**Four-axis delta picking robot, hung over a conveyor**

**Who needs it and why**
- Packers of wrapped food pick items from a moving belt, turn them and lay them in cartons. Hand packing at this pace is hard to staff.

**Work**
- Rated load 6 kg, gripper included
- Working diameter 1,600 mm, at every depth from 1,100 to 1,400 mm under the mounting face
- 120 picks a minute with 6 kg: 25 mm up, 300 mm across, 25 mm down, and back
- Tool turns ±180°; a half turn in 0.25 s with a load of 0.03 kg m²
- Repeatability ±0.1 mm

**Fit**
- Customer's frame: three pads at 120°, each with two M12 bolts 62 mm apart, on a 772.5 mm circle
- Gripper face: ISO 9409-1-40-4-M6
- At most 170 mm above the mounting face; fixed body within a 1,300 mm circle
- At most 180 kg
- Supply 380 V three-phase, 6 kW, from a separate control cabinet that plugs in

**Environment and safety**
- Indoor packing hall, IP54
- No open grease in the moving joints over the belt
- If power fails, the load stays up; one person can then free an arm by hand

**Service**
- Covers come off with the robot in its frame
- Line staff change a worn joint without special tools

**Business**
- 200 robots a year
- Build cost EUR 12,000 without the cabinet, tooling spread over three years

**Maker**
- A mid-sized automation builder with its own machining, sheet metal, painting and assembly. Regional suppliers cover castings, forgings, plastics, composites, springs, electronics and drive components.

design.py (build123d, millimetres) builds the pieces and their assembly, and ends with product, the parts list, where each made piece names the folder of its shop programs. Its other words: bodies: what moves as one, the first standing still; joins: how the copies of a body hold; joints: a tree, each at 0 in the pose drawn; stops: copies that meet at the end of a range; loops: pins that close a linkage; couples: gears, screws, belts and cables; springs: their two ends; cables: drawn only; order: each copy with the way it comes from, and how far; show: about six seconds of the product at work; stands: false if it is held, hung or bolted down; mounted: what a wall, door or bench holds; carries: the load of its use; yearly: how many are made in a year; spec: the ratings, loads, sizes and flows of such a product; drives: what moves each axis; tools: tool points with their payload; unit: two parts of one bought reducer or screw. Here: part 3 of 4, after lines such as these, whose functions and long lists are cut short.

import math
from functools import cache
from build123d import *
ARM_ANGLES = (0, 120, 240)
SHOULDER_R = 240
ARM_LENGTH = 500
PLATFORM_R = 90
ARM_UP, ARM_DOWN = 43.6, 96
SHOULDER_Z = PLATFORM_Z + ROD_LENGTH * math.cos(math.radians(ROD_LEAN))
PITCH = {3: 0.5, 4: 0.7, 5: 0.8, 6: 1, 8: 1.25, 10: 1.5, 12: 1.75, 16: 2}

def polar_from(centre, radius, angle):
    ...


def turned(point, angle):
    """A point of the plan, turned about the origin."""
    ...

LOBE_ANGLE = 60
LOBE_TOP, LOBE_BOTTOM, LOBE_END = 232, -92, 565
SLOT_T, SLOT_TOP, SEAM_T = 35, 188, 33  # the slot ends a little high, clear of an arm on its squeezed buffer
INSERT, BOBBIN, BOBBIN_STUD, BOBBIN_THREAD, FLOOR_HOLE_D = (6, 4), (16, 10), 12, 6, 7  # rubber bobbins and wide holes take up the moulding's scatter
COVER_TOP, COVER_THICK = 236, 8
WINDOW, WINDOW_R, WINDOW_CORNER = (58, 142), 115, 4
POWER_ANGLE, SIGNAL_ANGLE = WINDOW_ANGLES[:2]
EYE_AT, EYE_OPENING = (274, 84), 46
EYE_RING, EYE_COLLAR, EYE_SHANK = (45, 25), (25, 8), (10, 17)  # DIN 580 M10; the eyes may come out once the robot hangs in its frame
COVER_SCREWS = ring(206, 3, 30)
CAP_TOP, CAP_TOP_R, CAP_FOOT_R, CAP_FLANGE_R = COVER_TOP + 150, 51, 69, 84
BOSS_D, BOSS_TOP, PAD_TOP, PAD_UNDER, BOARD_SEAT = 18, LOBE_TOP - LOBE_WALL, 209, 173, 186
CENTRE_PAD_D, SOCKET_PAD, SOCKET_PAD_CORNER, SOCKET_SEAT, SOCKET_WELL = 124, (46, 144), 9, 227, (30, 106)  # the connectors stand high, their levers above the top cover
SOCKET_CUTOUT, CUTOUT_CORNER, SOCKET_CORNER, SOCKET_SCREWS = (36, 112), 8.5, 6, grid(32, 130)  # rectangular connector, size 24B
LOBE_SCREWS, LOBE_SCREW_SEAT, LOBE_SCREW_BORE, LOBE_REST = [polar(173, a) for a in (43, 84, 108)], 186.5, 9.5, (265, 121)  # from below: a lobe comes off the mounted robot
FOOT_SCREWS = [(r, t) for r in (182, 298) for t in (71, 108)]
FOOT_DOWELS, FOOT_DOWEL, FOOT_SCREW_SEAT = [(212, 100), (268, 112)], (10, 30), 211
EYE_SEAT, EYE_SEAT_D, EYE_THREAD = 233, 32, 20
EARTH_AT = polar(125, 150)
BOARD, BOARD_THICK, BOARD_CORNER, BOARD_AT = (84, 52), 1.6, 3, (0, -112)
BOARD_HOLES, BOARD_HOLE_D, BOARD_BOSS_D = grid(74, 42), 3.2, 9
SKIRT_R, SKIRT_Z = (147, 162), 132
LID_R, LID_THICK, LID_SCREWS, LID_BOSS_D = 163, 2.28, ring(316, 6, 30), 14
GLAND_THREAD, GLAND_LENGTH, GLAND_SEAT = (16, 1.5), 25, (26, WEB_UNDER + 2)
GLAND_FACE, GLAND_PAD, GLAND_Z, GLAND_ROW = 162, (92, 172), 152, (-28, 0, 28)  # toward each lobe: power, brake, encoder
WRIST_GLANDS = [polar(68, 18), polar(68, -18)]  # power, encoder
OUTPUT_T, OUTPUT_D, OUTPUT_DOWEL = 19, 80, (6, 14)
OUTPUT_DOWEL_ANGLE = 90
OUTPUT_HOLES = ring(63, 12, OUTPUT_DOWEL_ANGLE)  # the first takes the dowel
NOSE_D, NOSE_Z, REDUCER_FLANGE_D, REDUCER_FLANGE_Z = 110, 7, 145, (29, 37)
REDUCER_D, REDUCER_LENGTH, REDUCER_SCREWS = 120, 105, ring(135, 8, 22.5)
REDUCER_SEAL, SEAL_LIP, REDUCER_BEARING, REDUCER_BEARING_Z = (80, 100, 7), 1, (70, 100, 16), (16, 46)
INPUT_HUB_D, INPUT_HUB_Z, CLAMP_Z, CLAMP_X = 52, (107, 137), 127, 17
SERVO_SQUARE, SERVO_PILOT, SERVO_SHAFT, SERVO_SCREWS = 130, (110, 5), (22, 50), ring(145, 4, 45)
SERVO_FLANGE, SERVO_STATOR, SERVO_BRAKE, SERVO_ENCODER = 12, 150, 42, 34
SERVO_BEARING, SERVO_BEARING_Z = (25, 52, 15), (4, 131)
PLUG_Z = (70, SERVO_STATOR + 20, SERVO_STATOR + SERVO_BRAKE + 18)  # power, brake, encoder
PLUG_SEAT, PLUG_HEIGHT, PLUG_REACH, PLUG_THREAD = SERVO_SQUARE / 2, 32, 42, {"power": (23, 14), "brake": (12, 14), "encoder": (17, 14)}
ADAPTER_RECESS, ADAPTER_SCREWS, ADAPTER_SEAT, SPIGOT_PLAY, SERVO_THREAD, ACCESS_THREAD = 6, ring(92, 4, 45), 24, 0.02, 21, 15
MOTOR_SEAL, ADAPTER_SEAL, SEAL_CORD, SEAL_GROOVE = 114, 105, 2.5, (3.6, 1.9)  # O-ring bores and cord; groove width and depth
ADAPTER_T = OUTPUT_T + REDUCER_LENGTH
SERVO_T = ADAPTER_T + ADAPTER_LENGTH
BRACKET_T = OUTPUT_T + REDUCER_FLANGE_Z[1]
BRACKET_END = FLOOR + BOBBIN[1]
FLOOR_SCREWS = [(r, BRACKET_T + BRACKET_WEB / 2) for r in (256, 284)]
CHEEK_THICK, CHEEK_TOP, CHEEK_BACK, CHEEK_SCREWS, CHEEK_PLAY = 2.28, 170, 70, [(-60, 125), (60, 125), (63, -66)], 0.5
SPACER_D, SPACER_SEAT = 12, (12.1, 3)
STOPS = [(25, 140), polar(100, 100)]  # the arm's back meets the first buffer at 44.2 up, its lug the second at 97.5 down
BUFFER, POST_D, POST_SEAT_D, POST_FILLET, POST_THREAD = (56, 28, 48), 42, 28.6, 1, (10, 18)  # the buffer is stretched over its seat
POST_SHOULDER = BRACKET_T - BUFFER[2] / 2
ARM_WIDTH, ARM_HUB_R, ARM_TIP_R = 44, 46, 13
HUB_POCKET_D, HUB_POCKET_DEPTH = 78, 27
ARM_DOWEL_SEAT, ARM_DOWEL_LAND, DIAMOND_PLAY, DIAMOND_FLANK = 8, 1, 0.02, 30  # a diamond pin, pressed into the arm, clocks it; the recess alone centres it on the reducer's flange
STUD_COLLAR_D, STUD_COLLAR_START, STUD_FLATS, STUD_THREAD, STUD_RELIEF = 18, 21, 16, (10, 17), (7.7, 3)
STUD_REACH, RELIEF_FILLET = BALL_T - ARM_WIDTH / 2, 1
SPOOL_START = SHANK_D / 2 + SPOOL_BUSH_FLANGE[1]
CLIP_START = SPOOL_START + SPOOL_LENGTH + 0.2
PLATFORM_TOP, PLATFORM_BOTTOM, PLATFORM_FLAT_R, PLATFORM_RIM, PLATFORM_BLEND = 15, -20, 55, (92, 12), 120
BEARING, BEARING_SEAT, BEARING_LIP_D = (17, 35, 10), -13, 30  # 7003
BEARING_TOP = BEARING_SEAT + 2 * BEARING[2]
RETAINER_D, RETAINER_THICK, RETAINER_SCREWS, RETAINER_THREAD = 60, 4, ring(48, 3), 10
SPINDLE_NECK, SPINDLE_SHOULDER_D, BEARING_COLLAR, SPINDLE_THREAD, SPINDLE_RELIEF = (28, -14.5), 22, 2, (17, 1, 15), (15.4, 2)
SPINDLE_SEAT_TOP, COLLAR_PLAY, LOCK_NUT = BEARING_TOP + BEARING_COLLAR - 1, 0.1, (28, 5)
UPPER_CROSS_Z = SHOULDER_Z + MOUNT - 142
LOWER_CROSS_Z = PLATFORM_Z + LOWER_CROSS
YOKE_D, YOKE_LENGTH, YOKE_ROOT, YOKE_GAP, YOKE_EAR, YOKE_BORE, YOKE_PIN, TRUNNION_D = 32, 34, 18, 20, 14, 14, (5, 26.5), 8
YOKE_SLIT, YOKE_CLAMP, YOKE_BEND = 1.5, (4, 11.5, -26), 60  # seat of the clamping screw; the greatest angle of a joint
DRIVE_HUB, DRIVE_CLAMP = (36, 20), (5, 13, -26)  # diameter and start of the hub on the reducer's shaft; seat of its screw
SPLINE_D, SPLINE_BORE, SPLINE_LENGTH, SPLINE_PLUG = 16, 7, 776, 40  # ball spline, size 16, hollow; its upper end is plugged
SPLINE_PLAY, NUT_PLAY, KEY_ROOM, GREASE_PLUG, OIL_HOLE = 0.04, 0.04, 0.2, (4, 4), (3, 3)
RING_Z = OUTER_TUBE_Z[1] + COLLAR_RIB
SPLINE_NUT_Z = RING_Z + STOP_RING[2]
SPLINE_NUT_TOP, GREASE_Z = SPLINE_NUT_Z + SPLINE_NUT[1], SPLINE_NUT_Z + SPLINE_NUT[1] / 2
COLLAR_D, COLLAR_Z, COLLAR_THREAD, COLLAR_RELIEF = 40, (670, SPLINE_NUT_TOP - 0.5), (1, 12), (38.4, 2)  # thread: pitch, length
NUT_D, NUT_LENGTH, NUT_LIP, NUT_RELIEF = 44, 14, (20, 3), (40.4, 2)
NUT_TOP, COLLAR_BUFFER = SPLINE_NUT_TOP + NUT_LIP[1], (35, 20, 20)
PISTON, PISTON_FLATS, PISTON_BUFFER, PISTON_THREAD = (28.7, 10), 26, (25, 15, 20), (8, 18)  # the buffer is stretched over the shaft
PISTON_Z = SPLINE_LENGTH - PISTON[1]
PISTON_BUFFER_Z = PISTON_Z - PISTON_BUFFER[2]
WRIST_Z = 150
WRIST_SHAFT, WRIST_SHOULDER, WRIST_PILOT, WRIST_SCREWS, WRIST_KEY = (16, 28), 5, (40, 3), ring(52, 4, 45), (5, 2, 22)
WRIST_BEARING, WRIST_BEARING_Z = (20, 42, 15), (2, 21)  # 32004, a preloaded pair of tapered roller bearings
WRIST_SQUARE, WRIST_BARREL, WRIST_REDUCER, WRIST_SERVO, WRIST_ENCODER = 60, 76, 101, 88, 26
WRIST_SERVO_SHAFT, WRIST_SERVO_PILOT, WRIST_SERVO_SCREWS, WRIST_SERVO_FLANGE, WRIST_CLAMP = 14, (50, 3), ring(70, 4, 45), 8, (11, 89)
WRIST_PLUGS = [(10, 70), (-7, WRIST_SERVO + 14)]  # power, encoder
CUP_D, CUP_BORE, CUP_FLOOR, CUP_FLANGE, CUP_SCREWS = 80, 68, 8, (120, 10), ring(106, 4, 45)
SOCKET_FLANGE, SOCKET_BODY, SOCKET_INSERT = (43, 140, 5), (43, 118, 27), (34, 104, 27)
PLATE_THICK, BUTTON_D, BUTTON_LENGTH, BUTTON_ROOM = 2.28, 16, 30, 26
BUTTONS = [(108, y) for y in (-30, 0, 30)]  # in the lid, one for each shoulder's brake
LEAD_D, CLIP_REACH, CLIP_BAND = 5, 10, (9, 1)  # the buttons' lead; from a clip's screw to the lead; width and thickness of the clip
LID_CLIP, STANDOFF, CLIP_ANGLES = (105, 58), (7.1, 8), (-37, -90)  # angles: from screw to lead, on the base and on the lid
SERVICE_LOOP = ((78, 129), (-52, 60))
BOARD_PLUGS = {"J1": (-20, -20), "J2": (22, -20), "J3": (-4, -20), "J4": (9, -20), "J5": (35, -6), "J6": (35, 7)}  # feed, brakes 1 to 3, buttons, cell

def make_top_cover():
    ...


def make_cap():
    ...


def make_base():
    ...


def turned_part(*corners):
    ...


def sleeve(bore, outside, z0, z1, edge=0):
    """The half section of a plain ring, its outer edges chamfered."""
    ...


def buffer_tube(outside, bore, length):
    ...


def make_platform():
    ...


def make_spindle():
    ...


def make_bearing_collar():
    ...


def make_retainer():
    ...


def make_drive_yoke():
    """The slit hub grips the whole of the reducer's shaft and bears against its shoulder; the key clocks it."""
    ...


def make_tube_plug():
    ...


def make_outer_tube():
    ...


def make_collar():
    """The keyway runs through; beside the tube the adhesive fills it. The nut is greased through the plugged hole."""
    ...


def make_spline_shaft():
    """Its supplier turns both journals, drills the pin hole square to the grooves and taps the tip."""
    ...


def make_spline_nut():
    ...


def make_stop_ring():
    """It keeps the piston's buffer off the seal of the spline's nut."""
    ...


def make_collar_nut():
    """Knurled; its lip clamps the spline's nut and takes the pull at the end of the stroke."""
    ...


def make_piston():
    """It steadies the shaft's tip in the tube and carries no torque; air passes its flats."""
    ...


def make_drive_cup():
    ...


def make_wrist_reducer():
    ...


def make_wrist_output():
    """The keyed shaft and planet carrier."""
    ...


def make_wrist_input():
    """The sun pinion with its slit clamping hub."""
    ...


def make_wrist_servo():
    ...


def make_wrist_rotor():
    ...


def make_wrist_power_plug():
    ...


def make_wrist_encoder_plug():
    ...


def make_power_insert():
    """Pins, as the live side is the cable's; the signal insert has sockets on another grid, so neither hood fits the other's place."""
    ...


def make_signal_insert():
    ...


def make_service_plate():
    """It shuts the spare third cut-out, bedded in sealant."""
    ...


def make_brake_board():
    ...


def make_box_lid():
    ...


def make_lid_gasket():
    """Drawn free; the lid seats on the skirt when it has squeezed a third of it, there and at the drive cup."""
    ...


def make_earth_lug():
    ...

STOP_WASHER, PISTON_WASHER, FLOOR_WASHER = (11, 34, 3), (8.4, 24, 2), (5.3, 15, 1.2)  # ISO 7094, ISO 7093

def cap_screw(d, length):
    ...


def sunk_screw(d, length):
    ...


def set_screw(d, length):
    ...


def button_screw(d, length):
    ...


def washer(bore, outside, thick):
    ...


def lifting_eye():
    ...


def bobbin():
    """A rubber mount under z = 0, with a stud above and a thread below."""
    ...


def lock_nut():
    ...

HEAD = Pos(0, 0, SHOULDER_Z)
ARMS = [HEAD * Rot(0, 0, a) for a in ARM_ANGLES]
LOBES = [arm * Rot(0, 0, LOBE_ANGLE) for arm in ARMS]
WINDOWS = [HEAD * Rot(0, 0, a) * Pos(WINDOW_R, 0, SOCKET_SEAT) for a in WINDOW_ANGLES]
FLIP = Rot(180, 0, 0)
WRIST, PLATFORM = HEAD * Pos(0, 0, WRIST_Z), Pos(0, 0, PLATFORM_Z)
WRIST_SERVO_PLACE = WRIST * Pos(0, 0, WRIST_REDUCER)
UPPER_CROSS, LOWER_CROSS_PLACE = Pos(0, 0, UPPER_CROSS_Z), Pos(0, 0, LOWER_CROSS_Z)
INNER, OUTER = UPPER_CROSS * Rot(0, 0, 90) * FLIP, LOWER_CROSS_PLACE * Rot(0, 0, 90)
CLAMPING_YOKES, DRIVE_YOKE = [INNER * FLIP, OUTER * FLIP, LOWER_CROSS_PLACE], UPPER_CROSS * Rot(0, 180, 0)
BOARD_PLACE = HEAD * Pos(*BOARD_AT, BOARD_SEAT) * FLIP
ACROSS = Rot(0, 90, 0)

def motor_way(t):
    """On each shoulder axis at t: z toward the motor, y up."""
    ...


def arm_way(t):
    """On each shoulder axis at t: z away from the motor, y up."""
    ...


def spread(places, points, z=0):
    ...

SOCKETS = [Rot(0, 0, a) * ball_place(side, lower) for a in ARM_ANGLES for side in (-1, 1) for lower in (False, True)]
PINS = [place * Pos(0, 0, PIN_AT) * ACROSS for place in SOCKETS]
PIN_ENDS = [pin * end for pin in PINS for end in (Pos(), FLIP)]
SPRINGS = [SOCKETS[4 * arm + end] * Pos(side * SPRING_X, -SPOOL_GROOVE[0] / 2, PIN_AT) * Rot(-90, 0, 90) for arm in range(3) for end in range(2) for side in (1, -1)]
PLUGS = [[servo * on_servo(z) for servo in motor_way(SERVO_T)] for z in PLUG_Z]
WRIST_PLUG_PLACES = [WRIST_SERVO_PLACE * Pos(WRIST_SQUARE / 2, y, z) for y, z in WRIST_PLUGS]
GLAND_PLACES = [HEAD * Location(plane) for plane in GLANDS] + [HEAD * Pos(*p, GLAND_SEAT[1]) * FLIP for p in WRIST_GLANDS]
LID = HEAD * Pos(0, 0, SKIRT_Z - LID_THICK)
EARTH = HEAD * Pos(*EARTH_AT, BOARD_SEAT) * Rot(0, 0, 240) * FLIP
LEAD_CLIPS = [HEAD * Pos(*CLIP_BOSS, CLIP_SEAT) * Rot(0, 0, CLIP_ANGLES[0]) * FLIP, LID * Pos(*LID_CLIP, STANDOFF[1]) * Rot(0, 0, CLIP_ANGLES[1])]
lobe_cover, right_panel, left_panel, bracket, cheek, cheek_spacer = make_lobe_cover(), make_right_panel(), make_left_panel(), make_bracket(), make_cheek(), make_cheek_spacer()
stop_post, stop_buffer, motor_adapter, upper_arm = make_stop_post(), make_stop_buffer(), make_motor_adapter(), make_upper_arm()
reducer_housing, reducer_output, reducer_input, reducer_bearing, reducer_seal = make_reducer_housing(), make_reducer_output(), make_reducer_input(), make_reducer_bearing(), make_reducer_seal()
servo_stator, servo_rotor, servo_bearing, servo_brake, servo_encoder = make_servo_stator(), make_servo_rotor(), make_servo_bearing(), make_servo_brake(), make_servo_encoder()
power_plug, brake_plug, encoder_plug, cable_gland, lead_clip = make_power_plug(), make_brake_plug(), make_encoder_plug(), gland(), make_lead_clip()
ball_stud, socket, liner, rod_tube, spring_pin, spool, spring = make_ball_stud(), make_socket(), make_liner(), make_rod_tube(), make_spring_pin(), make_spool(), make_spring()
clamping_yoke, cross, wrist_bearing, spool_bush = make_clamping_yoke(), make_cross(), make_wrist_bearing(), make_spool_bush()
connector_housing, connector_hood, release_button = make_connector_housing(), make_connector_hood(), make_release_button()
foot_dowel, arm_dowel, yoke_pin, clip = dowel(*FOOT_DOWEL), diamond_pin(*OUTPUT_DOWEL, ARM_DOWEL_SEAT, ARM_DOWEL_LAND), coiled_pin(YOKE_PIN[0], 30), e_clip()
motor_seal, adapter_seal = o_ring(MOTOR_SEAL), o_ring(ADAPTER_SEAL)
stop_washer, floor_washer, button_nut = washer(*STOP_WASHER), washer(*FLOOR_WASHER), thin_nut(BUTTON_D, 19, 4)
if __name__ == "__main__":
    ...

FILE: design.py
    lobe_insert, floor_bobbin, eye = turned_part(*sleeve(5, INSERT[0], -INSERT[1], 0)), bobbin(), lifting_eye()
    inner_ring, outer_ring = turned_part(*sleeve(BEARING[0], 22.8, 0, BEARING[2])), turned_part(*sleeve(22.9, BEARING[1], 0, BEARING[2], 0.3))
    post_end = BRACKET_T - POST_SHOULDER - BUFFER[2]
    assembly = Compound(children=[
        HEAD * make_base(),  # Base-1
        *[place * bracket for place in arm_way(BRACKET_T)],  # Bracket
        *[place * foot_dowel for place in spread(ARMS, FOOT_DOWELS, PAD_UNDER - FOOT_DOWEL[1] / 2)],  # Bracket dowel
        *[place * cap_screw(12, 55) for place in spread(ARMS, FOOT_SCREWS, FOOT_SCREW_SEAT)],  # Bracket screw
        *[place * reducer_housing for place in motor_way(OUTPUT_T)],  # Reducer housing
        *[place * reducer_output for place in motor_way(OUTPUT_T)],  # Reducer output
        *[place * reducer_input for place in motor_way(OUTPUT_T)],  # Reducer input
        *[place * Pos(0, 0, z) * reducer_bearing for place in motor_way(OUTPUT_T) for z in REDUCER_BEARING_Z],  # Reducer bearing
        *[place * reducer_seal for place in motor_way(OUTPUT_T + NOSE_Z + 1)],  # Reducer seal
        *[place * Pos(CLAMP_X, 9, CLAMP_Z) * Rot(-90, 0, 0) * cap_screw(6, 25) for place in motor_way(OUTPUT_T)],  # Hub screw
        *[place * cap_screw(5, 20) for place in spread(arm_way(OUTPUT_T + REDUCER_FLANGE_Z[0]), REDUCER_SCREWS)],  # Reducer screw
        *[place * adapter_seal for place in motor_way(ADAPTER_T + SEAL_GROOVE[1] / 2)],  # Adapter seal
        *[place * motor_adapter for place in motor_way(ADAPTER_T)],  # Motor adapter
        *[place * cap_screw(6, 35) for place in spread(motor_way(ADAPTER_T), ADAPTER_SCREWS, ADAPTER_SEAT)],  # Adapter screw
        *[place * Pos(CLAMP_X, SERVO_SQUARE / 2, CLAMP_Z) * Rot(-90, 0, 0) * set_screw(12, 12) for place in motor_way(OUTPUT_T)],  # Access plug
        *[place * motor_seal for place in motor_way(SERVO_T - SEAL_GROOVE[1] / 2)],  # Motor seal
        *[place * servo_stator for place in motor_way(SERVO_T)],  # Servo stator
        *[place * servo_rotor for place in motor_way(SERVO_T)],  # Servo rotor
        *[place * Pos(0, 0, z) * servo_bearing for place in motor_way(SERVO_T) for z in SERVO_BEARING_Z],  # Servo bearing
        *[place * servo_brake for place in motor_way(SERVO_T)],  # Servo brake
        *[place * servo_encoder for place in motor_way(SERVO_T)],  # Servo encoder
        *[place * cap_screw(8, 30) for place in spread(motor_way(SERVO_T), SERVO_SCREWS, SERVO_FLANGE)],  # Servo screw
        *[place * power_plug for place in PLUGS[0]],  # Power plug
        *[place * brake_plug for place in PLUGS[1]],  # Brake plug
        *[place * encoder_plug for place in PLUGS[2]],  # Encoder plug
        *[place * cheek for place in arm_way(SLOT_T + CHEEK_THICK)],  # Slot cheek
        *[place * cheek_spacer for place in spread(arm_way(BRACKET_T), CHEEK_SCREWS, -SPACER_SEAT[1])],  # Cheek spacer
        *[place * cap_screw(5, 35) for place in spread(arm_way(SLOT_T), CHEEK_SCREWS)],  # Cheek screw
        *[place * stop_post for place in spread(arm_way(BRACKET_T), STOPS)],  # Stop post
        *[place * stop_buffer for place in spread(arm_way(BRACKET_T), STOPS, POST_SHOULDER)],  # Stop buffer
        *[place * stop_washer for place in spread(arm_way(post_end), STOPS)],  # Stop washer
        *[place * button_screw(POST_THREAD[0], 16) for place in spread(arm_way(post_end), STOPS, STOP_WASHER[2])],  # Stop screw
        *[place * upper_arm for place in arm_way(0)],  # Upper arm
        *[place * Rot(0, 0, OUTPUT_DOWEL_ANGLE) * FLIP * arm_dowel for place in spread(arm_way(OUTPUT_T), OUTPUT_HOLES[:1], ARM_DOWEL_SEAT)],  # Arm dowel
        *[place * cap_screw(6, 25) for place in spread(arm_way(HUB_POCKET_DEPTH - ARM_WIDTH / 2), OUTPUT_HOLES[1:])],  # Arm screw
        *[place * Rot(90, 0, 0) * ball_stud for place in SOCKETS],  # Ball stud
        *[place * socket for place in SOCKETS],  # Socket
        *[place * Rot(-90, 0, 0) * liner for place in SOCKETS],  # Liner
        *[place * rod_tube for place in SOCKETS[1::2]],  # Rod tube
        *[place * spring_pin for place in PINS],  # Spring pin
        *[place * Pos(0, 0, SPOOL_START) * spool for place in PIN_ENDS],  # Spool
        *[place * Pos(0, 0, SPOOL_START) * spool_bush for place in PIN_ENDS],  # Spool bush
        *[place * Pos(0, 0, CLIP_START) * clip for place in PIN_ENDS],  # Spool clip
        *[place * spring for place in SPRINGS],  # Spring
        PLATFORM * make_platform(),  # Platform-1
        *[PLATFORM * Pos(0, 0, BEARING_SEAT + k * BEARING[2]) * outer_ring for k in range(2)],  # Bearing outer ring
        *[PLATFORM * Pos(0, 0, BEARING_SEAT + k * BEARING[2]) * inner_ring for k in range(2)],  # Bearing inner ring
        PLATFORM * make_spindle(),  # Spindle-1
        PLATFORM * Pos(0, 0, BEARING_TOP) * make_bearing_collar(),  # Bearing collar-1
        PLATFORM * Pos(0, 0, BEARING_TOP + BEARING_COLLAR) * lock_nut(),  # Spindle nut-1
        PLATFORM * make_retainer(),  # Retainer-1
        *[place * sunk_screw(4, 12) for place in spread([PLATFORM], RETAINER_SCREWS, PLATFORM_TOP)],  # Retainer screw
        LOWER_CROSS_PLACE * clamping_yoke,  # Spindle yoke-1
        LOWER_CROSS_PLACE * cross,  # Lower cross-1
        OUTER * FLIP * clamping_yoke,  # Outer yoke-1
        OUTER * make_tube_plug(),  # Tube plug-1
        OUTER * make_outer_tube(),  # Outer tube-1
        OUTER * make_collar(),  # Collar-1
        OUTER * Pos(0.1 - COLLAR_D / 2, 0, GREASE_Z) * Rot(0, -90, 0) * set_screw(*GREASE_PLUG),  # Grease plug-1
        OUTER * Pos(0, 0, RING_Z) * make_stop_ring(),  # Stop ring-1
        OUTER * Pos(0, 0, SPLINE_NUT_Z) * make_spline_nut(),  # Spline nut-1
        OUTER * make_collar_nut(),  # Collar nut-1
        OUTER * Pos(0, 0, NUT_TOP) * buffer_tube(*COLLAR_BUFFER),  # Collar buffer-1
        INNER * Pos(0, 0, SPLINE_LENGTH + PISTON_WASHER[2]) * button_screw(PISTON_THREAD[0], 16),  # Piston screw-1
        INNER * Pos(0, 0, SPLINE_LENGTH) * washer(*PISTON_WASHER),  # Piston washer-1
        INNER * Pos(0, 0, PISTON_Z) * make_piston(),  # Piston-1
        INNER * Pos(0, 0, PISTON_BUFFER_Z) * buffer_tube(*PISTON_BUFFER),  # Piston buffer-1
        INNER * make_spline_shaft(),  # Spline shaft-1
        INNER * FLIP * clamping_yoke,  # Inner yoke-1
        UPPER_CROSS * cross,  # Upper cross-1
        DRIVE_YOKE * make_drive_yoke(),  # Drive yoke-1
        DRIVE_YOKE * Pos(*DRIVE_CLAMP) * ACROSS * cap_screw(6, 16),  # Yoke screw-1
        *[place * Pos(0, 0, YOKE_PIN[1]) * ACROSS * Pos(0, 0, -15) * yoke_pin for place in (INNER, OUTER, LOWER_CROSS_PLACE * FLIP)],  # Yoke pin

        *[place * Pos(*YOKE_CLAMP) * ACROSS * cap_screw(5, 12) for place in CLAMPING_YOKES],  # Clamp screw
        WRIST * make_drive_cup(),  # Drive cup-1
        *[place * cap_screw(6, 25) for place in spread([HEAD], CUP_SCREWS, PAD_TOP + CUP_FLANGE[1])],  # Cup screw
        WRIST * make_wrist_reducer(),  # Wrist reducer-1
        WRIST * make_wrist_output(),  # Wrist output-1
        WRIST * make_wrist_input(),  # Wrist input-1
        *[WRIST * Pos(0, 0, z) * wrist_bearing for z in WRIST_BEARING_Z],  # Wrist bearing
        WRIST * Pos(WRIST_CLAMP[0], 5, WRIST_CLAMP[1]) * Rot(-90, 0, 0) * cap_screw(4, 12),  # Wrist hub screw-1
        *[place * FLIP * cap_screw(5, 16) for place in spread([WRIST], WRIST_SCREWS, -CUP_FLOOR)],  # Wrist reducer screw
        WRIST_SERVO_PLACE * make_wrist_servo(),  # Wrist servo-1
        WRIST_SERVO_PLACE * make_wrist_rotor(),  # Wrist rotor-1
        *[place * cap_screw(5, 16) for place in spread([WRIST_SERVO_PLACE], WRIST_SERVO_SCREWS, WRIST_SERVO_FLANGE)],  # Wrist servo screw
        WRIST_PLUG_PLACES[0] * make_wrist_power_plug(),  # Wrist power plug-1
        WRIST_PLUG_PLACES[1] * make_wrist_encoder_plug(),  # Wrist encoder plug-1
        WINDOWS[0] * connector_housing,  # Power housing-1
        WINDOWS[0] * make_power_insert(),  # Power insert-1
        WINDOWS[0] * connector_hood,  # Power hood-1
        WINDOWS[1] * connector_housing,  # Signal housing-1
        WINDOWS[1] * make_signal_insert(),  # Signal insert-1
        WINDOWS[1] * connector_hood,  # Signal hood-1
        *[place * cap_screw(4, 12) for place in spread(WINDOWS[:2], SOCKET_SCREWS, SOCKET_FLANGE[2])],  # Connector screw
        WINDOWS[2] * make_service_plate(),  # Service plate-1
        *[place * cap_screw(4, 10) for place in spread(WINDOWS[2:], SOCKET_SCREWS, PLATE_THICK)],  # Plate screw
        *[place * FLIP * release_button for place in spread([LID], BUTTONS)],  # Release button
        *[place * button_nut for place in spread([LID], BUTTONS, LID_THICK)],  # Button nut
        BOARD_PLACE * make_brake_board(),  # Brake board-1
        *[place * cap_screw(3, 8) for place in spread([BOARD_PLACE], BOARD_HOLES, BOARD_THICK)],  # Board screw
        *[place * cable_gland for place in GLAND_PLACES],  # Cable gland
        EARTH * make_earth_lug(),  # Earth lug-1
        EARTH * Pos(0, 0, 1) * turned_part(*sleeve(5.3, 10, 0, 0.6)),  # Earth washer-1
        EARTH * Pos(0, 0, 1.6) * cap_screw(5, 10),  # Earth screw-1
        LID * make_box_lid(),  # Box lid-1
        LID * Pos(0, 0, LID_THICK) * make_lid_gasket(),  # Lid gasket-1
        LID * Pos(*LID_CLIP) * washer(4, *STANDOFF),  # Lid standoff-1
        *[place * lead_clip for place in LEAD_CLIPS],  # Lead clip
        *[place * Pos(0, 0, 2 * CLIP_BAND[1]) * cap_screw(4, 8) for place in LEAD_CLIPS],  # Clip screw
        *[place * FLIP * cap_screw(4, 10) for place in spread([LID], LID_SCREWS)],  # Lid screw
        *[place * lobe_cover for place in LOBES],  # Lobe cover
        *[place * right_panel for place in ARMS],  # Right panel
        *[place * left_panel for place in ARMS[1:] + ARMS[:1]],  # Left panel
        *[place * lobe_insert for place in spread(ARMS, LOBE_SCREWS, LOBE_TOP)],  # Lobe insert
        *[place * FLIP * cap_screw(5, 45) for place in spread(ARMS, LOBE_SCREWS, LOBE_SCREW_SEAT)],  # Lobe screw
        *[place * floor_bobbin for place in spread(ARMS, FLOOR_SCREWS, BRACKET_END)],  # Floor bobbin
        *[place * FLIP * floor_washer for place in spread(ARMS, FLOOR_SCREWS, LOBE_BOTTOM)],  # Floor washer
        *[place * FLIP * button_screw(5, 10) for place in spread(ARMS, FLOOR_SCREWS, LOBE_BOTTOM - FLOOR_WASHER[2])],  # Floor screw
        HEAD * make_top_cover(),  # Top cover-1
        HEAD * Pos(0, 0, CAP_TOP) * make_cap(),  # Cap-1
        *[place * sunk_screw(4, 20) for place in spread([HEAD], COVER_SCREWS, COVER_TOP)],  # Cover screw
        *[place * eye for place in spread(ARMS, [EYE_AT], EYE_SEAT)],  # Lifting eye
    ])


# ---------------------------------------------------------------- product

def copies(name, count, group=0):
    """The names of one group of that many copies."""
    return [f"{name}-{group * count + k + 1}" for k in range(count)]


def point(place, x=0, y=0, z=0):
    return [round(v, 4) for v in (place * Pos(x, y, z)).position]


def way(place, x=0, y=0, z=1):
    return [round(v, 6) for v in (place * Pos(x, y, z)).position - place.position]


def made(name, material, finish, **more):
    return {name: {"folder": name.lower().replace(" ", "_"), "material": material, "finish": finish, **more}}


def bought(name, what, finish=None, **more):
    return {name: {"bought": what, **({"finish": finish} if finish else {}), **more}}


def thread(d, start, end, male=False, pitch=None):
    return {"male": male, "d": d, "pitch": pitch or PITCH[d], "from": list(start), "to": list(end)}


def threads(d, points, z0, z1):
    return [thread(d, (*p, z0), (*p, z1)) for p in points]


def socket_thread(size, z):
    d, height = PLUG_THREAD[size]
    return [thread(d, (0, PLUG_SEAT + 3, z), (0, PLUG_SEAT + height, z), True, 1)]


def plug_thread(size):
    d, height = PLUG_THREAD[size]
    return [thread(d, (0, 0, 5), (0, 0, height), False, 1)]


ALUMINIUM, WHITE, BLACK, GREY, ORANGE, ANODISED = "aluminium 6061-T6", "#e6e6e8", "#161616", "#a5a29d", "#e09400", "black anodised"
REDUCER = "two-stage planetary reducer 25:1, size 110, flange output, 480 N m peak, 1,200 N m in an emergency stop"
SERVO = "AC servo motor 380 V 1.8 kW, 130 flange, 11.5 N m at 1,500 rpm, 3,000 rpm at most, with PTC thermal protector, 24 V 16 N m brake and multi-turn absolute encoder"
WRIST_GEAR = "planetary reducer 7:1, size 60, keyed shaft in tapered roller bearings, 40 N m peak, 4.4 kN axial load"
WRIST_MOTOR = "AC servo motor 400 W, 60 flange, 1.27 N m, with PTC thermal protector and multi-turn absolute encoder"
UPPER_JOINT = "wide-angle universal joint, 32 outside, 60 degrees, needle bearings, clamping hubs bored 14 and 16 with keyway"
LOWER_JOINT = "wide-angle universal joint, 32 outside, 60 degrees, needle bearings, clamping hubs bored 14"
BALL_SPLINE = "ball spline size 16, hollow shaft 757 long with machined ends, sealed and preloaded nut 31 x 50 with key, 60 N m dynamic rating"
POWER_SOCKET, SIGNAL_SOCKET = "bulkhead connector size 24B with hood, two levers, 24 pins + PE, 500 V 16 A", "bulkhead connector size 24B with hood, two levers, 64 sockets + PE, 250 V 10 A"
SPINDLE_BEARING = "angular contact ball bearing 7003 AC 2RZ, 17 x 35 x 10, sealed, matched back to back"
BUTTON = "push button switch 16 mm, IP65, 24 V 5 A, with its nut"
CLAMP_THREAD = [thread(5, (-YOKE_SLIT / 2, *YOKE_CLAMP[1:]), (-10, *YOKE_CLAMP[1:]))]

PIECES = {
    **made("Base", "cast iron", f"{BLACK} paint"),
    **made("Bracket", "ductile iron", f"{BLACK} paint"),  # EN-GJS-500-7, as it takes the blows on the stop posts
    **made("Motor adapter", ALUMINIUM, "aluminium"),
    **made("Slot cheek", "aluminium 5052-H32", f"{WHITE} paint"),
    **made("Cheek spacer", ALUMINIUM, "aluminium"),
    **made("Stop post", "alloy steel 42CrMo4", "blackened steel"),
    **made("Upper arm", ALUMINIUM, ANODISED, threads=threads(STUD_THREAD[0], [(ARM_LENGTH, 0)], ARM_WIDTH / 2, -ARM_WIDTH / 2)),
    **made("Ball stud", "stainless steel 420", "stainless steel", threads=[thread(STUD_THREAD[0], (0, 0, -STUD_REACH - STUD_RELIEF[1]), (0, 0, -STUD_REACH - STUD_THREAD[1]), True)]),
    **made("Socket", "aluminium 7075-T6", ANODISED),  # its slender ring bears the reversing load of the rod
    **made("Liner", "acetal (POM)", "black plastic"),
    **made("Spring pin", "stainless steel 303", "stainless steel"),
    **made("Spool", "brass C360", "brass"),
    **made("Spring", "stainless steel 304", "stainless steel"),
    **made("Platform", ALUMINIUM, "aluminium", threads=[thread(STUD_THREAD[0], *[turned((PLATFORM_R, side * ARM_WIDTH / 2, 0), a) for side in (-1, 1)]) for a in ARM_ANGLES]),
    **made("Spindle", "stainless steel 303", "stainless steel"),
    **made("Bearing collar", "stainless steel 303", "stainless steel"),
    **made("Retainer", ALUMINIUM, "aluminium"),
    **made("Tube plug", "stainless steel 303", f"{BLACK} paint"),
    **made("Collar", ALUMINIUM, ANODISED, threads=[thread(COLLAR_D, (0, 0, COLLAR_Z[1]), (0, 0, COLLAR_Z[1] - COLLAR_THREAD[1]), True, COLLAR_THREAD[0])]),
    **made("Collar nut", ALUMINIUM, ANODISED, threads=[thread(COLLAR_D, (0, 0, NUT_TOP - NUT_LENGTH), (0, 0, SPLINE_NUT_TOP - NUT_RELIEF[1]), False, COLLAR_THREAD[0])]),
    **made("Stop ring", "stainless steel 303", "stainless steel"),
    **made("Piston", "acetal (POM)", "black plastic"),
    **made("Drive cup", ALUMINIUM, ANODISED),
    **made("Service plate", "aluminium 5052-H32", f"{BLACK} paint"),
    **made("Box lid", "aluminium 5052-H32", "aluminium"),
    **made("Lid gasket", "foam", "black rubber"),  # closed-cell EPDM
    **made("Brake board", "FR4", "green plastic"),
    **made("Lobe cover", "PA6", f"{WHITE} paint"),
    **made("Right panel", "acrylic", f"{ORANGE} plastic"),
    **made("Left panel", "acrylic", f"{ORANGE} plastic"),
    **made("Top cover", "ABS", f"{WHITE} paint"),
    **made("Cap", "aluminium 1050-H14", f"{WHITE} paint"),
    **bought("Reducer housing", REDUCER, "dark grey paint", material="steel", grams=3600, threads=threads(6, ADAPTER_SCREWS, REDUCER_LENGTH, REDUCER_LENGTH - 15)),
    **bought("Reducer output", REDUCER, "steel", material="steel", grams=2600, threads=threads(6, OUTPUT_HOLES[1:], 0, 14)),
    **bought("Reducer input", REDUCER, "steel", material="steel", grams=590, threads=[thread(6, (CLAMP_X, -1, CLAMP_Z), (CLAMP_X, -19, CLAMP_Z))]),
    **bought("Reducer bearing", REDUCER, "steel", material="steel", grams=400),
    **bought("Reducer seal", REDUCER, "black rubber", material="rubber FKM", grams=30),
    **bought("Servo stator", SERVO, "black paint", material="steel", grams=5200, threads=socket_thread("power", PLUG_Z[0])),
    **bought("Servo rotor", SERVO, "steel", material="steel", grams=2600),
    **bought("Servo bearing", SERVO, "steel", material="steel", grams=130),
    **bought("Servo brake", SERVO, "black paint", material="steel", grams=1600, threads=socket_thread("brake", PLUG_Z[1])),
    **bought("Servo encoder", SERVO, "dark grey paint", material="aluminium", grams=450, threads=socket_thread("encoder", PLUG_Z[2])),
    **bought("Power plug", "angled motor plug M23, 4 poles, 630 V 28 A", "nickel", material="zinc", grams=130, threads=plug_thread("power")),
    **bought("Brake plug", "angled brake plug M12, 2 poles, 63 V 4 A", "nickel", material="zinc", grams=30, threads=plug_thread("brake")),
    **bought("Encoder plug", "angled encoder plug M17, 8 poles, 63 V 3 A", "nickel", material="zinc", grams=60, threads=plug_thread("encoder")),
    **bought("Wrist reducer", WRIST_GEAR, "dark grey paint", material="steel", grams=750, threads=threads(5, WRIST_SCREWS, 0, 11) + threads(5, WRIST_SERVO_SCREWS, WRIST_REDUCER, WRIST_REDUCER - 12)),
    **bought("Wrist output", WRIST_GEAR, "steel", material="steel", grams=400),
    **bought("Wrist bearing", WRIST_GEAR, "steel", material="steel", grams=100),
    **bought("Wrist input", WRIST_GEAR, "steel", material="steel", grams=100, threads=[thread(4, (WRIST_CLAMP[0], -0.5, WRIST_CLAMP[1]), (WRIST_CLAMP[0], -12, WRIST_CLAMP[1]))]),
    **bought("Wrist servo", WRIST_MOTOR, "black paint", material="steel", grams=950),
    **bought("Wrist rotor", WRIST_MOTOR, "steel", material="steel", grams=350),
    **bought("Wrist power plug", "latching servo power plug, flat, 4 poles, 250 V 9 A", "black plastic", material="PA6", grams=10),
    **bought("Wrist encoder plug", "latching servo encoder plug, square, 9 poles, 50 V 1 A", "black plastic", material="PA6", grams=8),
    **bought("Drive yoke", UPPER_JOINT, "steel", material="steel", grams=190, threads=[thread(6, (-YOKE_SLIT / 2, *DRIVE_CLAMP[1:]), (-12, *DRIVE_CLAMP[1:]))]),
    **bought("Upper cross", UPPER_JOINT, "steel", material="steel", grams=37),
    **bought("Inner yoke", UPPER_JOINT, "steel", material="steel", grams=105, threads=CLAMP_THREAD),
    **bought("Outer yoke", LOWER_JOINT, "stainless steel", material="steel", grams=105, threads=CLAMP_THREAD),
    **bought("Lower cross", LOWER_JOINT, "stainless steel", material="steel", grams=37),
    **bought("Spindle yoke", LOWER_JOINT, "stainless steel", material="steel", grams=105, threads=CLAMP_THREAD),
    **bought("Spline shaft", BALL_SPLINE, "steel", material="steel", grams=920, threads=[thread(PISTON_THREAD[0], (0, 0, SPLINE_LENGTH), (0, 0, SPLINE_LENGTH - PISTON_THREAD[1]))]),
    **bought("Spline nut", BALL_SPLINE, "steel", material="steel", grams=170),
    **bought("Spool bush", "flanged plain bearing ISO 3547 5 x 6 x 15, self-lubricating polymer", "dark grey plastic", material="PA6-GF30", grams=0.2),
    **bought("Rod tube", "carbon fibre tube 22 x 19, cut to 1065", f"{BLACK} plastic", material="carbon fibre", grams=160),
    **bought("Outer tube", "carbon fibre tube 32 x 29, cut to 677", "#2a2a2a plastic", material="carbon fibre", grams=150),
    **bought("Stop buffer", "polyurethane tube 56 x 28, 90 Shore A, cut to 48", "black rubber", material="TPU", grams=105),
    **bought("Piston buffer", "polyurethane tube 25 x 15, 90 Shore A, cut to 20", "black rubber", material="TPU", grams=8),
    **bought("Collar buffer", "polyurethane tube 35 x 20, 90 Shore A, cut to 20", "black rubber", material="TPU", grams=15),
    **bought("Floor bobbin", "rubber mount 16 x 10, type B, M5", "black rubber", material="rubber NR", grams=8,
             threads=[thread(5, (0, 0, 0), (0, 0, BOBBIN_STUD), True), thread(5, (0, 0, -BOBBIN[1]), (0, 0, BOBBIN_THREAD - BOBBIN[1]))]),
    **bought("Lifting eye", "eye bolt DIN 580 M10", "blackened steel", material="steel", grams=105, threads=[thread(EYE_SHANK[0], (0, 0, 0), (0, 0, -EYE_SHANK[1]), True)]),
    **bought("Stop washer", "extra large washer ISO 7094 11 x 34 x 3", "zinc steel", material="steel", grams=19),
    **bought("Piston washer", "large washer ISO 7093 8.4 x 24 x 2", "stainless steel", material="stainless steel", grams=6),
    **bought("Floor washer", "large washer ISO 7093 5.3 x 15 x 1.2", "stainless steel", material="stainless steel", grams=1.5),
    **bought("Power housing", POWER_SOCKET, f"{GREY} paint", material="aluminium", grams=190),
    **bought("Power hood", POWER_SOCKET, f"{GREY} paint", material="aluminium", grams=190),
    **bought("Power insert", POWER_SOCKET, "light grey plastic", material="PC", grams=140),
    **bought("Signal housing", SIGNAL_SOCKET, f"{GREY} paint", material="aluminium", grams=190),
    **bought("Signal hood", SIGNAL_SOCKET, f"{GREY} paint", material="aluminium", grams=190),
    **bought("Signal insert", SIGNAL_SOCKET, "black plastic", material="PC", grams=140),
    **bought("Release button", BUTTON, "black plastic", material="brass", grams=20, threads=[thread(BUTTON_D, (0, 0, 0), (0, 0, -16), True, 1)]),
    **bought("Button nut", BUTTON, "nickel", material="brass", grams=4, threads=[thread(BUTTON_D, (0, 0, 0), (0, 0, 4), False, 1)]),
    **bought("Cable gland", "GLAND M16"),
    **bought("Lead clip", "nylon loop clip for 5 mm cable, M4", "black plastic", material="PA6", grams=0.5),
    **bought("Earth lug", "ring terminal M5, 2.5 mm2", "tin", material="copper", grams=2),
    **bought("Earth washer", "toothed lock washer DIN 6798 A 5.3", "zinc steel", material="steel", grams=0.3),
    **bought("Cover screw", "ISO10642 M4x20", "stainless steel"),
    **bought("Floor screw", "ISO7380 M5x10", "stainless steel"),
    **bought("Retainer screw", "ISO10642 M4x12", "stainless steel"),
    **bought("Motor seal", "ORING 114x2.5"),
    **bought("Adapter seal", "ORING 105x2.5"),
    **bought("Bearing outer ring", SPINDLE_BEARING, "steel", material="steel", grams=27),
    **bought("Bearing inner ring", SPINDLE_BEARING, "steel", material="steel", grams=12),
    **bought("Spindle nut", "bearing nut KM3, M17 x 1", "zinc steel", material="steel", grams=13, threads=[thread(SPINDLE_THREAD[0], (0, 0, 0), (0, 0, LOCK_NUT[1]), False, SPINDLE_THREAD[1])]),
    **bought("Yoke pin", "coiled spring pin ISO 8748 5 x 30", "stainless steel", material="stainless steel", grams=3),
    **bought("Arm dowel", "diamond locating pin, hardened and ground, shank 6 m6 x 8, head 6 f7 x 6", "steel", material="steel", grams=2.5),
    **{name: {"bought": what} for name, what in {
        "Bracket dowel": "ISO2338 10x30", "Bracket screw": "ISO4762 M12x55", "Servo screw": "ISO4762 M8x30", "Adapter screw": "ISO4762 M6x35",
        "Arm screw": "ISO4762 M6x25", "Hub screw": "ISO4762 M6x25", "Cup screw": "ISO4762 M6x25", "Cheek screw": "ISO4762 M5x35", "Reducer screw": "ISO4762 M5x20",
        "Wrist reducer screw": "ISO4762 M5x16", "Wrist servo screw": "ISO4762 M5x16", "Earth screw": "ISO4762 M5x10", "Lobe screw": "ISO4762 M5x45", "Clamp screw": "ISO4762 M5x12",
        "Connector screw": "ISO4762 M4x12", "Wrist hub screw": "ISO4762 M4x12", "Plate screw": "ISO4762 M4x10", "Lid screw": "ISO4762 M4x10", "Board screw": "ISO4762 M3x8",
        "Stop screw": "ISO7380 M10x16", "Piston screw": "ISO7380 M8x16", "Access plug": "ISO4026 M12x12", "Lobe insert": "INSERT M5x4",
        "Yoke screw": "ISO4762 M6x16", "Clip screw": "ISO4762 M4x8", "Grease plug": "ISO4026 M4x4", "Lid standoff": "STANDOFF M4x8", "Spool clip": "DIN6799 3.2"}.items()},
}

X, Y, Z = [1, 0, 0], [0, 1, 0], [0, 0, 1]
RODS = [f"rod {arm}{side}" for arm in (1, 2, 3) for side in "ab"]
BODIES = {
    "frame": ["Base-1"],
    **{f"arm {i + 1}": [f"Upper arm-{i + 1}", f"Reducer output-{i + 1}", f"Arm dowel-{i + 1}", *copies("Arm screw", 11, i), *copies("Ball stud", 4, i)[::2]] for i in range(3)},
    **{f"rotor {i + 1}": [f"Servo rotor-{i + 1}", f"Reducer input-{i + 1}", f"Hub screw-{i + 1}"] for i in range(3)},
    **{rod: [f"Rod tube-{k + 1}", *copies("Socket", 2, k), *copies("Liner", 2, k), *copies("Spring pin", 2, k), *copies("Spool", 4, k), *copies("Spool bush", 4, k), *copies("Spool clip", 4, k),
             *([] if k % 2 else copies("Spring", 4, k // 2))] for k, rod in enumerate(RODS)},
    "platform": ["Platform-1", "Retainer-1", *copies("Retainer screw", 3), *copies("Bearing outer ring", 2), *copies("Ball stud", 12)[1::2]],
    "wrist rotor": ["Wrist rotor-1", "Wrist input-1", "Wrist hub screw-1"],
    "drive yoke": ["Wrist output-1", "Drive yoke-1", "Yoke screw-1"],
    "upper cross": ["Upper cross-1"],
    "inner shaft": ["Spline shaft-1", "Inner yoke-1", "Yoke pin-1", "Clamp screw-1", "Piston buffer-1", "Piston-1", "Piston washer-1", "Piston screw-1"],
    "outer shaft": ["Outer tube-1", "Tube plug-1", "Outer yoke-1", "Yoke pin-2", "Clamp screw-2", "Collar-1", "Grease plug-1", "Stop ring-1", "Spline nut-1", "Collar nut-1", "Collar buffer-1"],
    "lower cross": ["Lower cross-1"],
    "tool": ["Spindle-1", "Spindle yoke-1", "Yoke pin-3", "Clamp screw-3", "Spindle nut-1", "Bearing collar-1", *copies("Bearing inner ring", 2)],
}

# Ball studs (tightened to 30 N m), the nuts of spindle and collar, and the screws of arms, reducers, stops, yokes, piston and retainer take medium thread locker, the access and grease plugs and the lid's clip screw thread sealant.
# A rod is bonded on two gauge balls with its spring pins on parallels; plug and collar are bonded with the yoke's pin hole and the keyway on two mandrels, which sets the phase.
JOINS = [
    *[[f"Bracket dowel-{k + 1}", f"Bracket-{k // 2 + 1}", "press"] for k in range(6)],
    *[[f"Arm dowel-{i}", f"Upper arm-{i}", "press"] for i in (1, 2, 3)],  # on an anvil in the hub's pocket; a guide on the press sets its lands square to the radius
    *[[f"Stop post-{k + 1}", f"Bracket-{k // 2 + 1}", "press"] for k in range(6)],
    *[[f"Lobe insert-{k + 1}", f"Lobe cover-{k // 3 + 1}", "press"] for k in range(9)],  # set hot
    *[[f"Reducer input-{i}", f"Servo rotor-{i}", "clamp"] for i in (1, 2, 3)],
    *[[f"{side} panel-{i}", f"Lobe cover-{i}", "glue"] for side in ("Right", "Left") for i in (1, 2, 3)],  # elastic adhesive, as the lobe swells in damp air and the panel does not
    *[[f"Liner-{k + 1}", f"Socket-{k + 1}", "snap"] for k in range(12)],
    *[[f"Spool bush-{k + 1}", f"Spool-{k + 1}", "press"] for k in range(24)],
    *[[f"Rod tube-{k // 2 + 1}", f"Socket-{k + 1}", "glue"] for k in range(12)],
    ["Wrist input-1", "Wrist rotor-1", "clamp"],
    ["Wrist power plug-1", "Wrist servo-1", "snap"], ["Wrist encoder plug-1", "Wrist servo-1", "snap"],
    ["Spline nut-1", "Collar-1", "glue"],  # retaining compound, so that the key cannot work loose
    ["Collar buffer-1", "Collar nut-1", "glue"], ["Lid standoff-1", "Box lid-1", "press"],
    ["Drive yoke-1", "Wrist output-1", "clamp"], ["Inner yoke-1", "Spline shaft-1", "clamp"], ["Outer yoke-1", "Tube plug-1", "clamp"], ["Spindle yoke-1", "Spindle-1", "clamp"],
    ["Outer tube-1", "Tube plug-1", "glue"], ["Outer tube-1", "Collar-1", "glue"],
    ["Yoke pin-1", "Spline shaft-1", "press"], ["Yoke pin-2", "Tube plug-1", "press"], ["Yoke pin-3", "Spindle-1", "press"],
    ["Cap-1", "Top cover-1", "glue"], ["Lid gasket-1", "Box lid-1", "glue"],
]

CROSS_SPAN = UPPER_CROSS_Z - LOWER_CROSS_Z
# The controller keeps the tool in the workspace, where the crosses lie 851 to 1,443 apart, the shaft tilts 43 degrees and the rods lean 44.
# With the other two arms level, each arm runs from stop post to stop post: the shaft then tilts 55 degrees and the rods lean 52.
# Arms that overrun together end on the shaft's own buffers, at 830 and 1,467; hubs, shoulders and the reducer's tapered bearings bear the drives' peak, 4 kN of push and 2.9 kN of pull.
STROKE = [NUT_TOP + COLLAR_BUFFER[2] + YOKE_LENGTH - CROSS_SPAN, RING_Z + PISTON_BUFFER_Z - CROSS_SPAN]
BALL_RANGE = {"tilt": [-100, 100], "lean": [-100, 100], "turn": [-45, 45]}  # 100 holds for the swing about the stud; across it the socket clears the arm up to 53
YOKE_RANGE = [-YOKE_BEND, YOKE_BEND]


def hinge(name, on, moves, place, axis, span=None):
    return {"name": name, "type": "hinge", "on": on, "moves": moves, "at": point(place), "axis": axis, **({"range": span} if span else {})}


JOINTS = [
    *[{**hinge(f"shoulder {i + 1}", "frame", f"arm {i + 1}", place, way(place), [-ARM_UP, ARM_DOWN]), "after": {f"shoulder {k + 1}": 0 for k in range(3) if k != i}}  # the other drives hold their arms level
      for i, place in enumerate(motor_way(OUTPUT_T))],
    *[hinge(f"motor {i + 1}", "frame", f"rotor {i + 1}", place, way(place)) for i, place in enumerate(motor_way(SERVO_T))],
    *[{"name": f"elbow {rod[4:]}", "type": "ball", "on": f"arm {k // 2 + 1}", "moves": rod, "at": point(SOCKETS[2 * k]), "axis": way(SOCKETS[2 * k]), "range": BALL_RANGE} for k, rod in enumerate(RODS)],
    {"name": "platform ball", "type": "ball", "on": RODS[0], "moves": "platform", "at": point(SOCKETS[1]), "axis": way(SOCKETS[1]), "range": BALL_RANGE},
    hinge("wrist", "frame", "drive yoke", WRIST, Z, [-180, 180]),
    hinge("motor 4", "frame", "wrist rotor", WRIST_SERVO_PLACE, Z),
    hinge("upper cross x", "drive yoke", "upper cross", UPPER_CROSS, X, YOKE_RANGE),
    hinge("upper cross y", "upper cross", "inner shaft", UPPER_CROSS, Y, YOKE_RANGE),
    {"name": "telescope", "type": "slide", "on": "inner shaft", "moves": "outer shaft", "at": point(OUTER, z=GREASE_Z), "axis": [0, 0, -1], "range": STROKE},
    hinge("lower cross y", "outer shaft", "lower cross", LOWER_CROSS_PLACE, Y, YOKE_RANGE),
    hinge("spindle", "platform", "tool", PLATFORM, Z),
]
LOOPS = [
    *[{"between": [rod, "platform"], "type": "ball", "at": point(SOCKETS[2 * k + 1]), "axis": way(SOCKETS[2 * k + 1])} for k, rod in enumerate(RODS) if k],
    *[{"between": ["lower cross", "tool"], "at": point(LOWER_CROSS_PLACE, side * (YOKE_GAP + YOKE_D) / 4), "axis": X} for side in (-1, 1)],  # the cross's two trunnions
]


def put(names, direction=None, travel=40):
    return {"put": [names] if isinstance(names, str) else names, **({"from": direction, "travel": travel} if direction else {})}


def group(name, *steps):
    return {"group": name, "steps": list(steps)}


def against(direction):
    return [-v for v in direction]


BELOW = against(Z)


def shoulder_steps(i):
    n, motor = i + 1, way(ARMS[i], 0, 1, 0)
    slot = against(motor)
    reducer = [f"Reducer {part}-{n}" for part in ("housing", "output", "input", "seal")] + copies("Reducer bearing", 2, i)
    return [
        group(f"reducer {n}", put(reducer), put(f"Hub screw-{n}", Z)),
        group(f"bracket {n}", put(f"Bracket-{n}"), put(copies("Bracket dowel", 2, i), Z), put(copies("Stop post", 2, i), slot), put(copies("Floor bobbin", 2, i), BELOW),  # on the bench, front up
              put(f"@reducer {n}", slot, 140), put(copies("Reducer screw", 8, i), slot), put(copies("Cheek spacer", 3, i), slot), put(f"Slot cheek-{n}", slot, 80), put(copies("Cheek screw", 3, i), slot),
              put(copies("Stop buffer", 2, i), slot, 60), put(copies("Stop washer", 2, i), slot), put(copies("Stop screw", 2, i), slot)),
        put(f"@bracket {n}", BELOW), put(copies("Bracket screw", 4, i), Z, 80),
        group(f"arm {n}", put(f"Upper arm-{n}"), put(f"Arm dowel-{n}", motor), put(f"Ball stud-{4 * i + 1}", slot), put(f"Ball stud-{4 * i + 3}", motor)),
        put(f"@arm {n}", slot, 60), put(copies("Arm screw", 11, i), slot, 60),
    ]


def motor_steps(i):
    n, motor = i + 1, way(ARMS[i], 0, 1, 0)
    servo = [f"Servo {part}-{n}" for part in ("stator", "rotor", "brake", "encoder")] + copies("Servo bearing", 2, i)
    return [put(f"Adapter seal-{n}", motor), put(f"Motor adapter-{n}", motor), put(copies("Adapter screw", 4, i), motor, 70), put(f"Motor seal-{n}", motor), put(servo, motor, 60),
            put(copies("Servo screw", 4, i), motor), put(f"Access plug-{n}", Z, 20), put([f"{kind} plug-{n}" for kind in ("Power", "Brake", "Encoder")], Z, 20)]


def spool_steps(k):
    outward = way(PIN_ENDS[k])
    return [group(f"spool {k + 1}", put(f"Spool-{k + 1}"), put(f"Spool bush-{k + 1}", against(outward), 20)), put(f"@spool {k + 1}", outward)]


def socket_steps(k):
    n = k + 1
    return group(f"socket {n}", put(f"Socket-{n}"), put(f"Liner-{n}", way(SOCKETS[k], 0, 1, 0)), put(f"Spring pin-{n}", way(PINS[k]), 60), *spool_steps(2 * k), *spool_steps(2 * k + 1),
                 put(copies("Spool clip", 2, k), way(PINS[k], -1, 0, 0), 15))


def rod_steps(k):
    upper, lower = SOCKETS[2 * k:2 * k + 2]
    return [socket_steps(2 * k), socket_steps(2 * k + 1),
            group(RODS[k], put(f"Rod tube-{k + 1}"), put(f"@socket {2 * k + 1}", way(lower)), put(f"@socket {2 * k + 2}", way(upper))),
            put(f"@{RODS[k]}", way(upper, 0, -1, 0), 30)]


def pair_steps(i):
    """Two rods, and at once the four springs that keep them on their balls."""
    return [*rod_steps(2 * i), *rod_steps(2 * i + 1), *[put(f"Spring-{k + 1}", way(SPRINGS[k], 0, -(-1) ** k, 0), 20) for k in range(4 * i, 4 * i + 4)]]


def yoke_steps(n):
    return [put(f"Yoke pin-{n}", way(CLAMPING_YOKES[n - 1], 1, 0, 0)), put(f"Clamp screw-{n}", way(CLAMPING_YOKES[n - 1], 1, 0, 0))]


def lobe_steps(i):
    n = i + 1
    return [group(f"lobe {n}", put(f"Lobe cover-{n}"), put(copies("Lobe insert", 3, i), Z), put(f"Right panel-{n}", way(ARMS[i], 1, 0, 0)), put(f"Left panel-{n}", way(ARMS[n % 3], 1, 0, 0))),
            put(f"@lobe {n}", way(LOBES[i], 1, 0, 0), 480), put(copies("Lobe screw", 3, i), BELOW, 340), put(copies("Floor washer", 2, i), BELOW), put(copies("Floor screw", 2, i), BELOW)]


ORDER = [
    put("Base-1"),
    *[put(copies("Cable gland", 3, i), way(LOBES[i], 1, 0, 0)) for i in range(3)], put(copies("Cable gland", 11)[-2:], BELOW, 70),
    group("wrist drive", put("Drive cup-1"), put(["Wrist reducer-1", "Wrist output-1", "Wrist input-1", *copies("Wrist bearing", 2)], Z, 110), put(copies("Wrist reducer screw", 4), BELOW), put("Wrist hub screw-1", Y),
          put(["Wrist servo-1", "Wrist rotor-1"], Z), put(copies("Wrist servo screw", 4), Z)),
    put("@wrist drive", Z, 130), put(copies("Cup screw", 4), Z), put(["Wrist power plug-1", "Wrist encoder plug-1"], X, 20),
    *[put([f"{kind} {part}-1" for part in ("housing", "insert", "hood")], Z) for kind in ("Power", "Signal")], put(copies("Connector screw", 8), Z, 110),
    put("Service plate-1", Z), put(copies("Plate screw", 4), Z),
    put("Brake board-1", BELOW, 70), put(copies("Board screw", 4), BELOW, 70), put("Earth lug-1", BELOW, 70), put("Earth washer-1", BELOW, 70), put("Earth screw-1", BELOW, 70),
    put("Lead clip-1", BELOW, 70), put("Clip screw-1", BELOW, 70),
    group("lid", put("Box lid-1"), put("Lid standoff-1", BELOW), put("Lid gasket-1", Z), put(copies("Release button", 3), BELOW), put(copies("Button nut", 3), Z), put("Lead clip-2", Z), put("Clip screw-2", Z)),
    put("@lid", BELOW), put(copies("Lid screw", 6), BELOW),
    *[step for i in range(3) for step in shoulder_steps(i)],
    *[step for i in range(3) for step in motor_steps(i)],
    group("collar nut", put("Collar nut-1"), put("Collar buffer-1", Z)),
    group("inner shaft", put(["Spline shaft-1", "Spline nut-1"]), put("@collar nut", Z, 230), put("Stop ring-1", BELOW, 620),
          *[put(f"{name}-1", BELOW, 70) for name in ("Piston buffer", "Piston", "Piston washer", "Piston screw")],
          put(["Inner yoke-1", "Upper cross-1", "Drive yoke-1"], Z), *yoke_steps(1)),
    group("platform", put("Platform-1"), put("Spindle-1", BELOW, 60), put(["Bearing outer ring-1", "Bearing inner ring-1"], Z, 60), put(["Bearing outer ring-2", "Bearing inner ring-2"], Z, 50),
          put("Bearing collar-1", Z), put("Spindle nut-1", Z), put("Retainer-1", Z), put(copies("Retainer screw", 3), Z), *[put(f"Ball stud-{k + 1}", way(SOCKETS[k], 0, -1, 0), 20) for k in range(1, 12, 2)]),
    group("shaft", put("Outer tube-1"), put("Tube plug-1", BELOW), put("Collar-1", Z, 80), put(["Outer yoke-1", "Lower cross-1", "Spindle yoke-1"], BELOW), *yoke_steps(2),
          put("@platform", BELOW), *yoke_steps(3), put("@inner shaft", Z, 620), put("Grease plug-1", way(OUTER, -1, 0, 0), 15)),
    put("@shaft", BELOW), put("Yoke screw-1", against(X), 450),
    *[step for i in range(3) for step in pair_steps(i)],
    *[step for i in range(3) for step in lobe_steps(i)],
    group("top cover", put("Top cover-1"), put("Cap-1", Z)), put("@top cover", Z, 170), put(copies("Cover screw", 3), Z), put(copies("Lifting eye", 3), Z),
]


def cable(d, *corners, finish="black rubber"):
    """A cable in the head through these corners, each rounded to a little over three diameters."""
    ends = [Vector(c) + Vector(0, 0, SHOULDER_Z) for c in corners]
    ways = [(b - a).normalized() for a, b in zip(ends, ends[1:])]
    through = [(ends[0], ways[0])]
    for corner, before, after in zip(ends[1:], ways, ways[1:]):
        reach = 3.3 * d * math.tan(math.radians(before.get_angle(after) / 2))
        through += [(corner - before * reach, before), (corner + after * reach, after)]
    return {"d": d, "finish": finish, "through": [["frame", [round(v, 2) for v in p], [round(v, 4) for v in w]] for p, w in through + [(ends[-1], ways[-1])]]}


def from_socket(angle, along, z, across=0):
    """From the underside of a connector's insert, straight down to z."""
    x, y = turned((WINDOW_R + across, along), angle)
    return [(x, y, SOCKET_SEAT - SOCKET_INSERT[2]), (x, y, z)]


def from_board(plug, z):
    x, y = BOARD_AT[0] + BOARD_PLUGS[plug][0], BOARD_AT[1] - BOARD_PLUGS[plug][1]
    return [(x, y, BOARD_SEAT - BOARD_THICK), (x, y, z)]


def to_motor(arm, plug, entry):
    """Out through its gland in the skirt, to a plug of that arm's servo."""
    t, top = SERVO_T + PLUG_Z[plug], PLUG_SEAT + PLUG_HEIGHT
    lane = [turned((x, GLAND_ROW[plug], GLAND_Z), LOBE_ANGLE) for x in (entry, GLAND_FACE + GLAND_LENGTH + 15 + 30 * plug)]
    return [turned(p, ARM_ANGLES[arm]) for p in (*lane, (150 - 10 * plug, t, top), (SHOULDER_R - PLUG_REACH, t, top))]


def to_wrist(plug, entry):
    """Up through its gland in the web and into the cap, to a plug of the fourth servo."""
    (y, z), gland_at = WRIST_PLUGS[plug], WRIST_GLANDS[plug]
    x, z = WRIST_SQUARE / 2 + 10, WRIST_Z + WRIST_REDUCER + z - 14
    return [(*gland_at, entry), (*gland_at, PAD_TOP + 4), (x, y, z - 16), (x, y, z)]


def in_clip(k, along):
    """A point of the buttons' lead, that far from the middle of its clip on the base or on the lid."""
    x, y, z = point(LEAD_CLIPS[k], CLIP_REACH, -along, LEAD_D / 2 + CLIP_BAND[1])
    return x, y, z - SHOULDER_Z

def service_loop():
    """From the board through both clips. Its loop round the buttons, 460 long, lets the lid down 400, well below the covers."""
    (west, east), (south, north), start, end = *SERVICE_LOOP, in_clip(0, 14), in_clip(1, 6)
    turns = [(east, south), (east, north), (west, north), (west, south + 6), (east, south + 6)]
    fall = (start[2] - end[2]) / (len(turns) + 1)
    return [*from_board("J5", start[2]), start, *[(*p, start[2] - fall * k) for k, p in enumerate(turns, 1)], (east, *end[1:]), end]


def to_button(k):
    """A two-core tail from the splice at the lead's end, up and over to a button's terminals."""
    (x, y, z), top = in_clip(1, 6), SKIRT_Z - LID_THICK + BUTTON_LENGTH
    y, high = y + (k - 1) * (BUTTON_LEAD + 0.1), top + 12 + 4 * k
    return [(x, y, z), (x - 11, y, z), (x - 11, y, high), (*BUTTONS[k], high), (*BUTTONS[k], top)]


# Supply, all from the cabinet, whose two-channel stop circuit has the drives brake the arms and then cuts their torque and the brake outputs (stop category 1):
#   drives 1 to 3, 380 V, 6.6 A rated, limited to 12 A: power connector, 4 x 1.5 mm2, to each servo's power plug
#   drive 4, 220 V, 2.8 A rated and 8.5 A peak: power connector, 4 x 0.75 mm2, to the wrist servo
#   three brake outputs and a steady 24 V, backed by a 3.4 Ah battery in the cabinet, 0.75 A a brake: power connector to the board's J1; J2 to J4 to the brake plugs; J5, by a flexible lead 4 x 0.34 mm2 (AWG 22), to the three release buttons
#     a 33 V suppressor across each coil lets its current die in about 30 ms
#   encoders, 5 V 0.1 A each, serial, with the motors' thermistors: signal connector to each encoder plug; the board's J6 feeds their backup cores from its cell
#   protective earth, 2.5 mm2: power connector to the base's earth screw
POWER_CABLE, LIGHT_CABLE, BRAKE_CABLE, WIRE, BUTTON_LEAD = 9.5, 7, 5.5, 4, 3
CABLES = [
    cable(POWER_CABLE, *from_socket(POWER_ANGLE, -39, 149, -7), (-67, 9, 142), (-21, 45, 147), *to_motor(0, 0, 132), finish="orange rubber"),
    cable(POWER_CABLE, *from_socket(POWER_ANGLE, 4, 141, 8), (-69, 24, 162), *to_motor(1, 0, 137), finish="orange rubber"),
    cable(POWER_CABLE, *from_socket(POWER_ANGLE, 40, 148, -9), (-5, -101, 144), *to_motor(2, 0, 138), finish="orange rubber"),
    cable(LIGHT_CABLE, *from_socket(POWER_ANGLE, 30, 160, -12), (33, -35, 143), *to_wrist(0, 145), finish="orange rubber"),
    cable(LIGHT_CABLE, *from_socket(SIGNAL_ANGLE, -4, 169, -11), (20, 119, 150), *to_motor(0, 2, 137)),
    cable(LIGHT_CABLE, *from_socket(SIGNAL_ANGLE, 45, 162, -12), (-82, 37, 141), *to_motor(1, 2, 134)),
    cable(LIGHT_CABLE, *from_socket(SIGNAL_ANGLE, -21, 154, -5), (54, 41, 163), *to_motor(2, 2, 69)),
    cable(BRAKE_CABLE, *from_socket(SIGNAL_ANGLE, -46, 170, -12), (54, 98, 142), *to_wrist(1, 140)),
    cable(LIGHT_CABLE, *from_socket(POWER_ANGLE, 22, 145, -12), *from_board("J1", 156)[::-1]),
    cable(BRAKE_CABLE, *from_board("J2", 156), (-115, 55, 164), *to_motor(0, 1, 139)),
    cable(BRAKE_CABLE, *from_board("J3", 150), (-62, -25, 173), *to_motor(1, 1, 126)),
    cable(BRAKE_CABLE, *from_board("J4", 159), *to_motor(2, 1, 140)),
    cable(LEAD_D, *service_loop()),
    *[cable(BUTTON_LEAD, *to_button(k)) for k in range(len(BUTTONS))],
    cable(WIRE, *from_socket(SIGNAL_ANGLE, -38, 167, -14), (46, -30, 162), *from_board("J6", 148)[::-1]),
    cable(WIRE, *from_socket(POWER_ANGLE, -48, 160, 2), *[(*polar_from(EARTH_AT, reach, 240), BOARD_SEAT - 2.8) for reach in (29, 21)], finish="green rubber"),
]
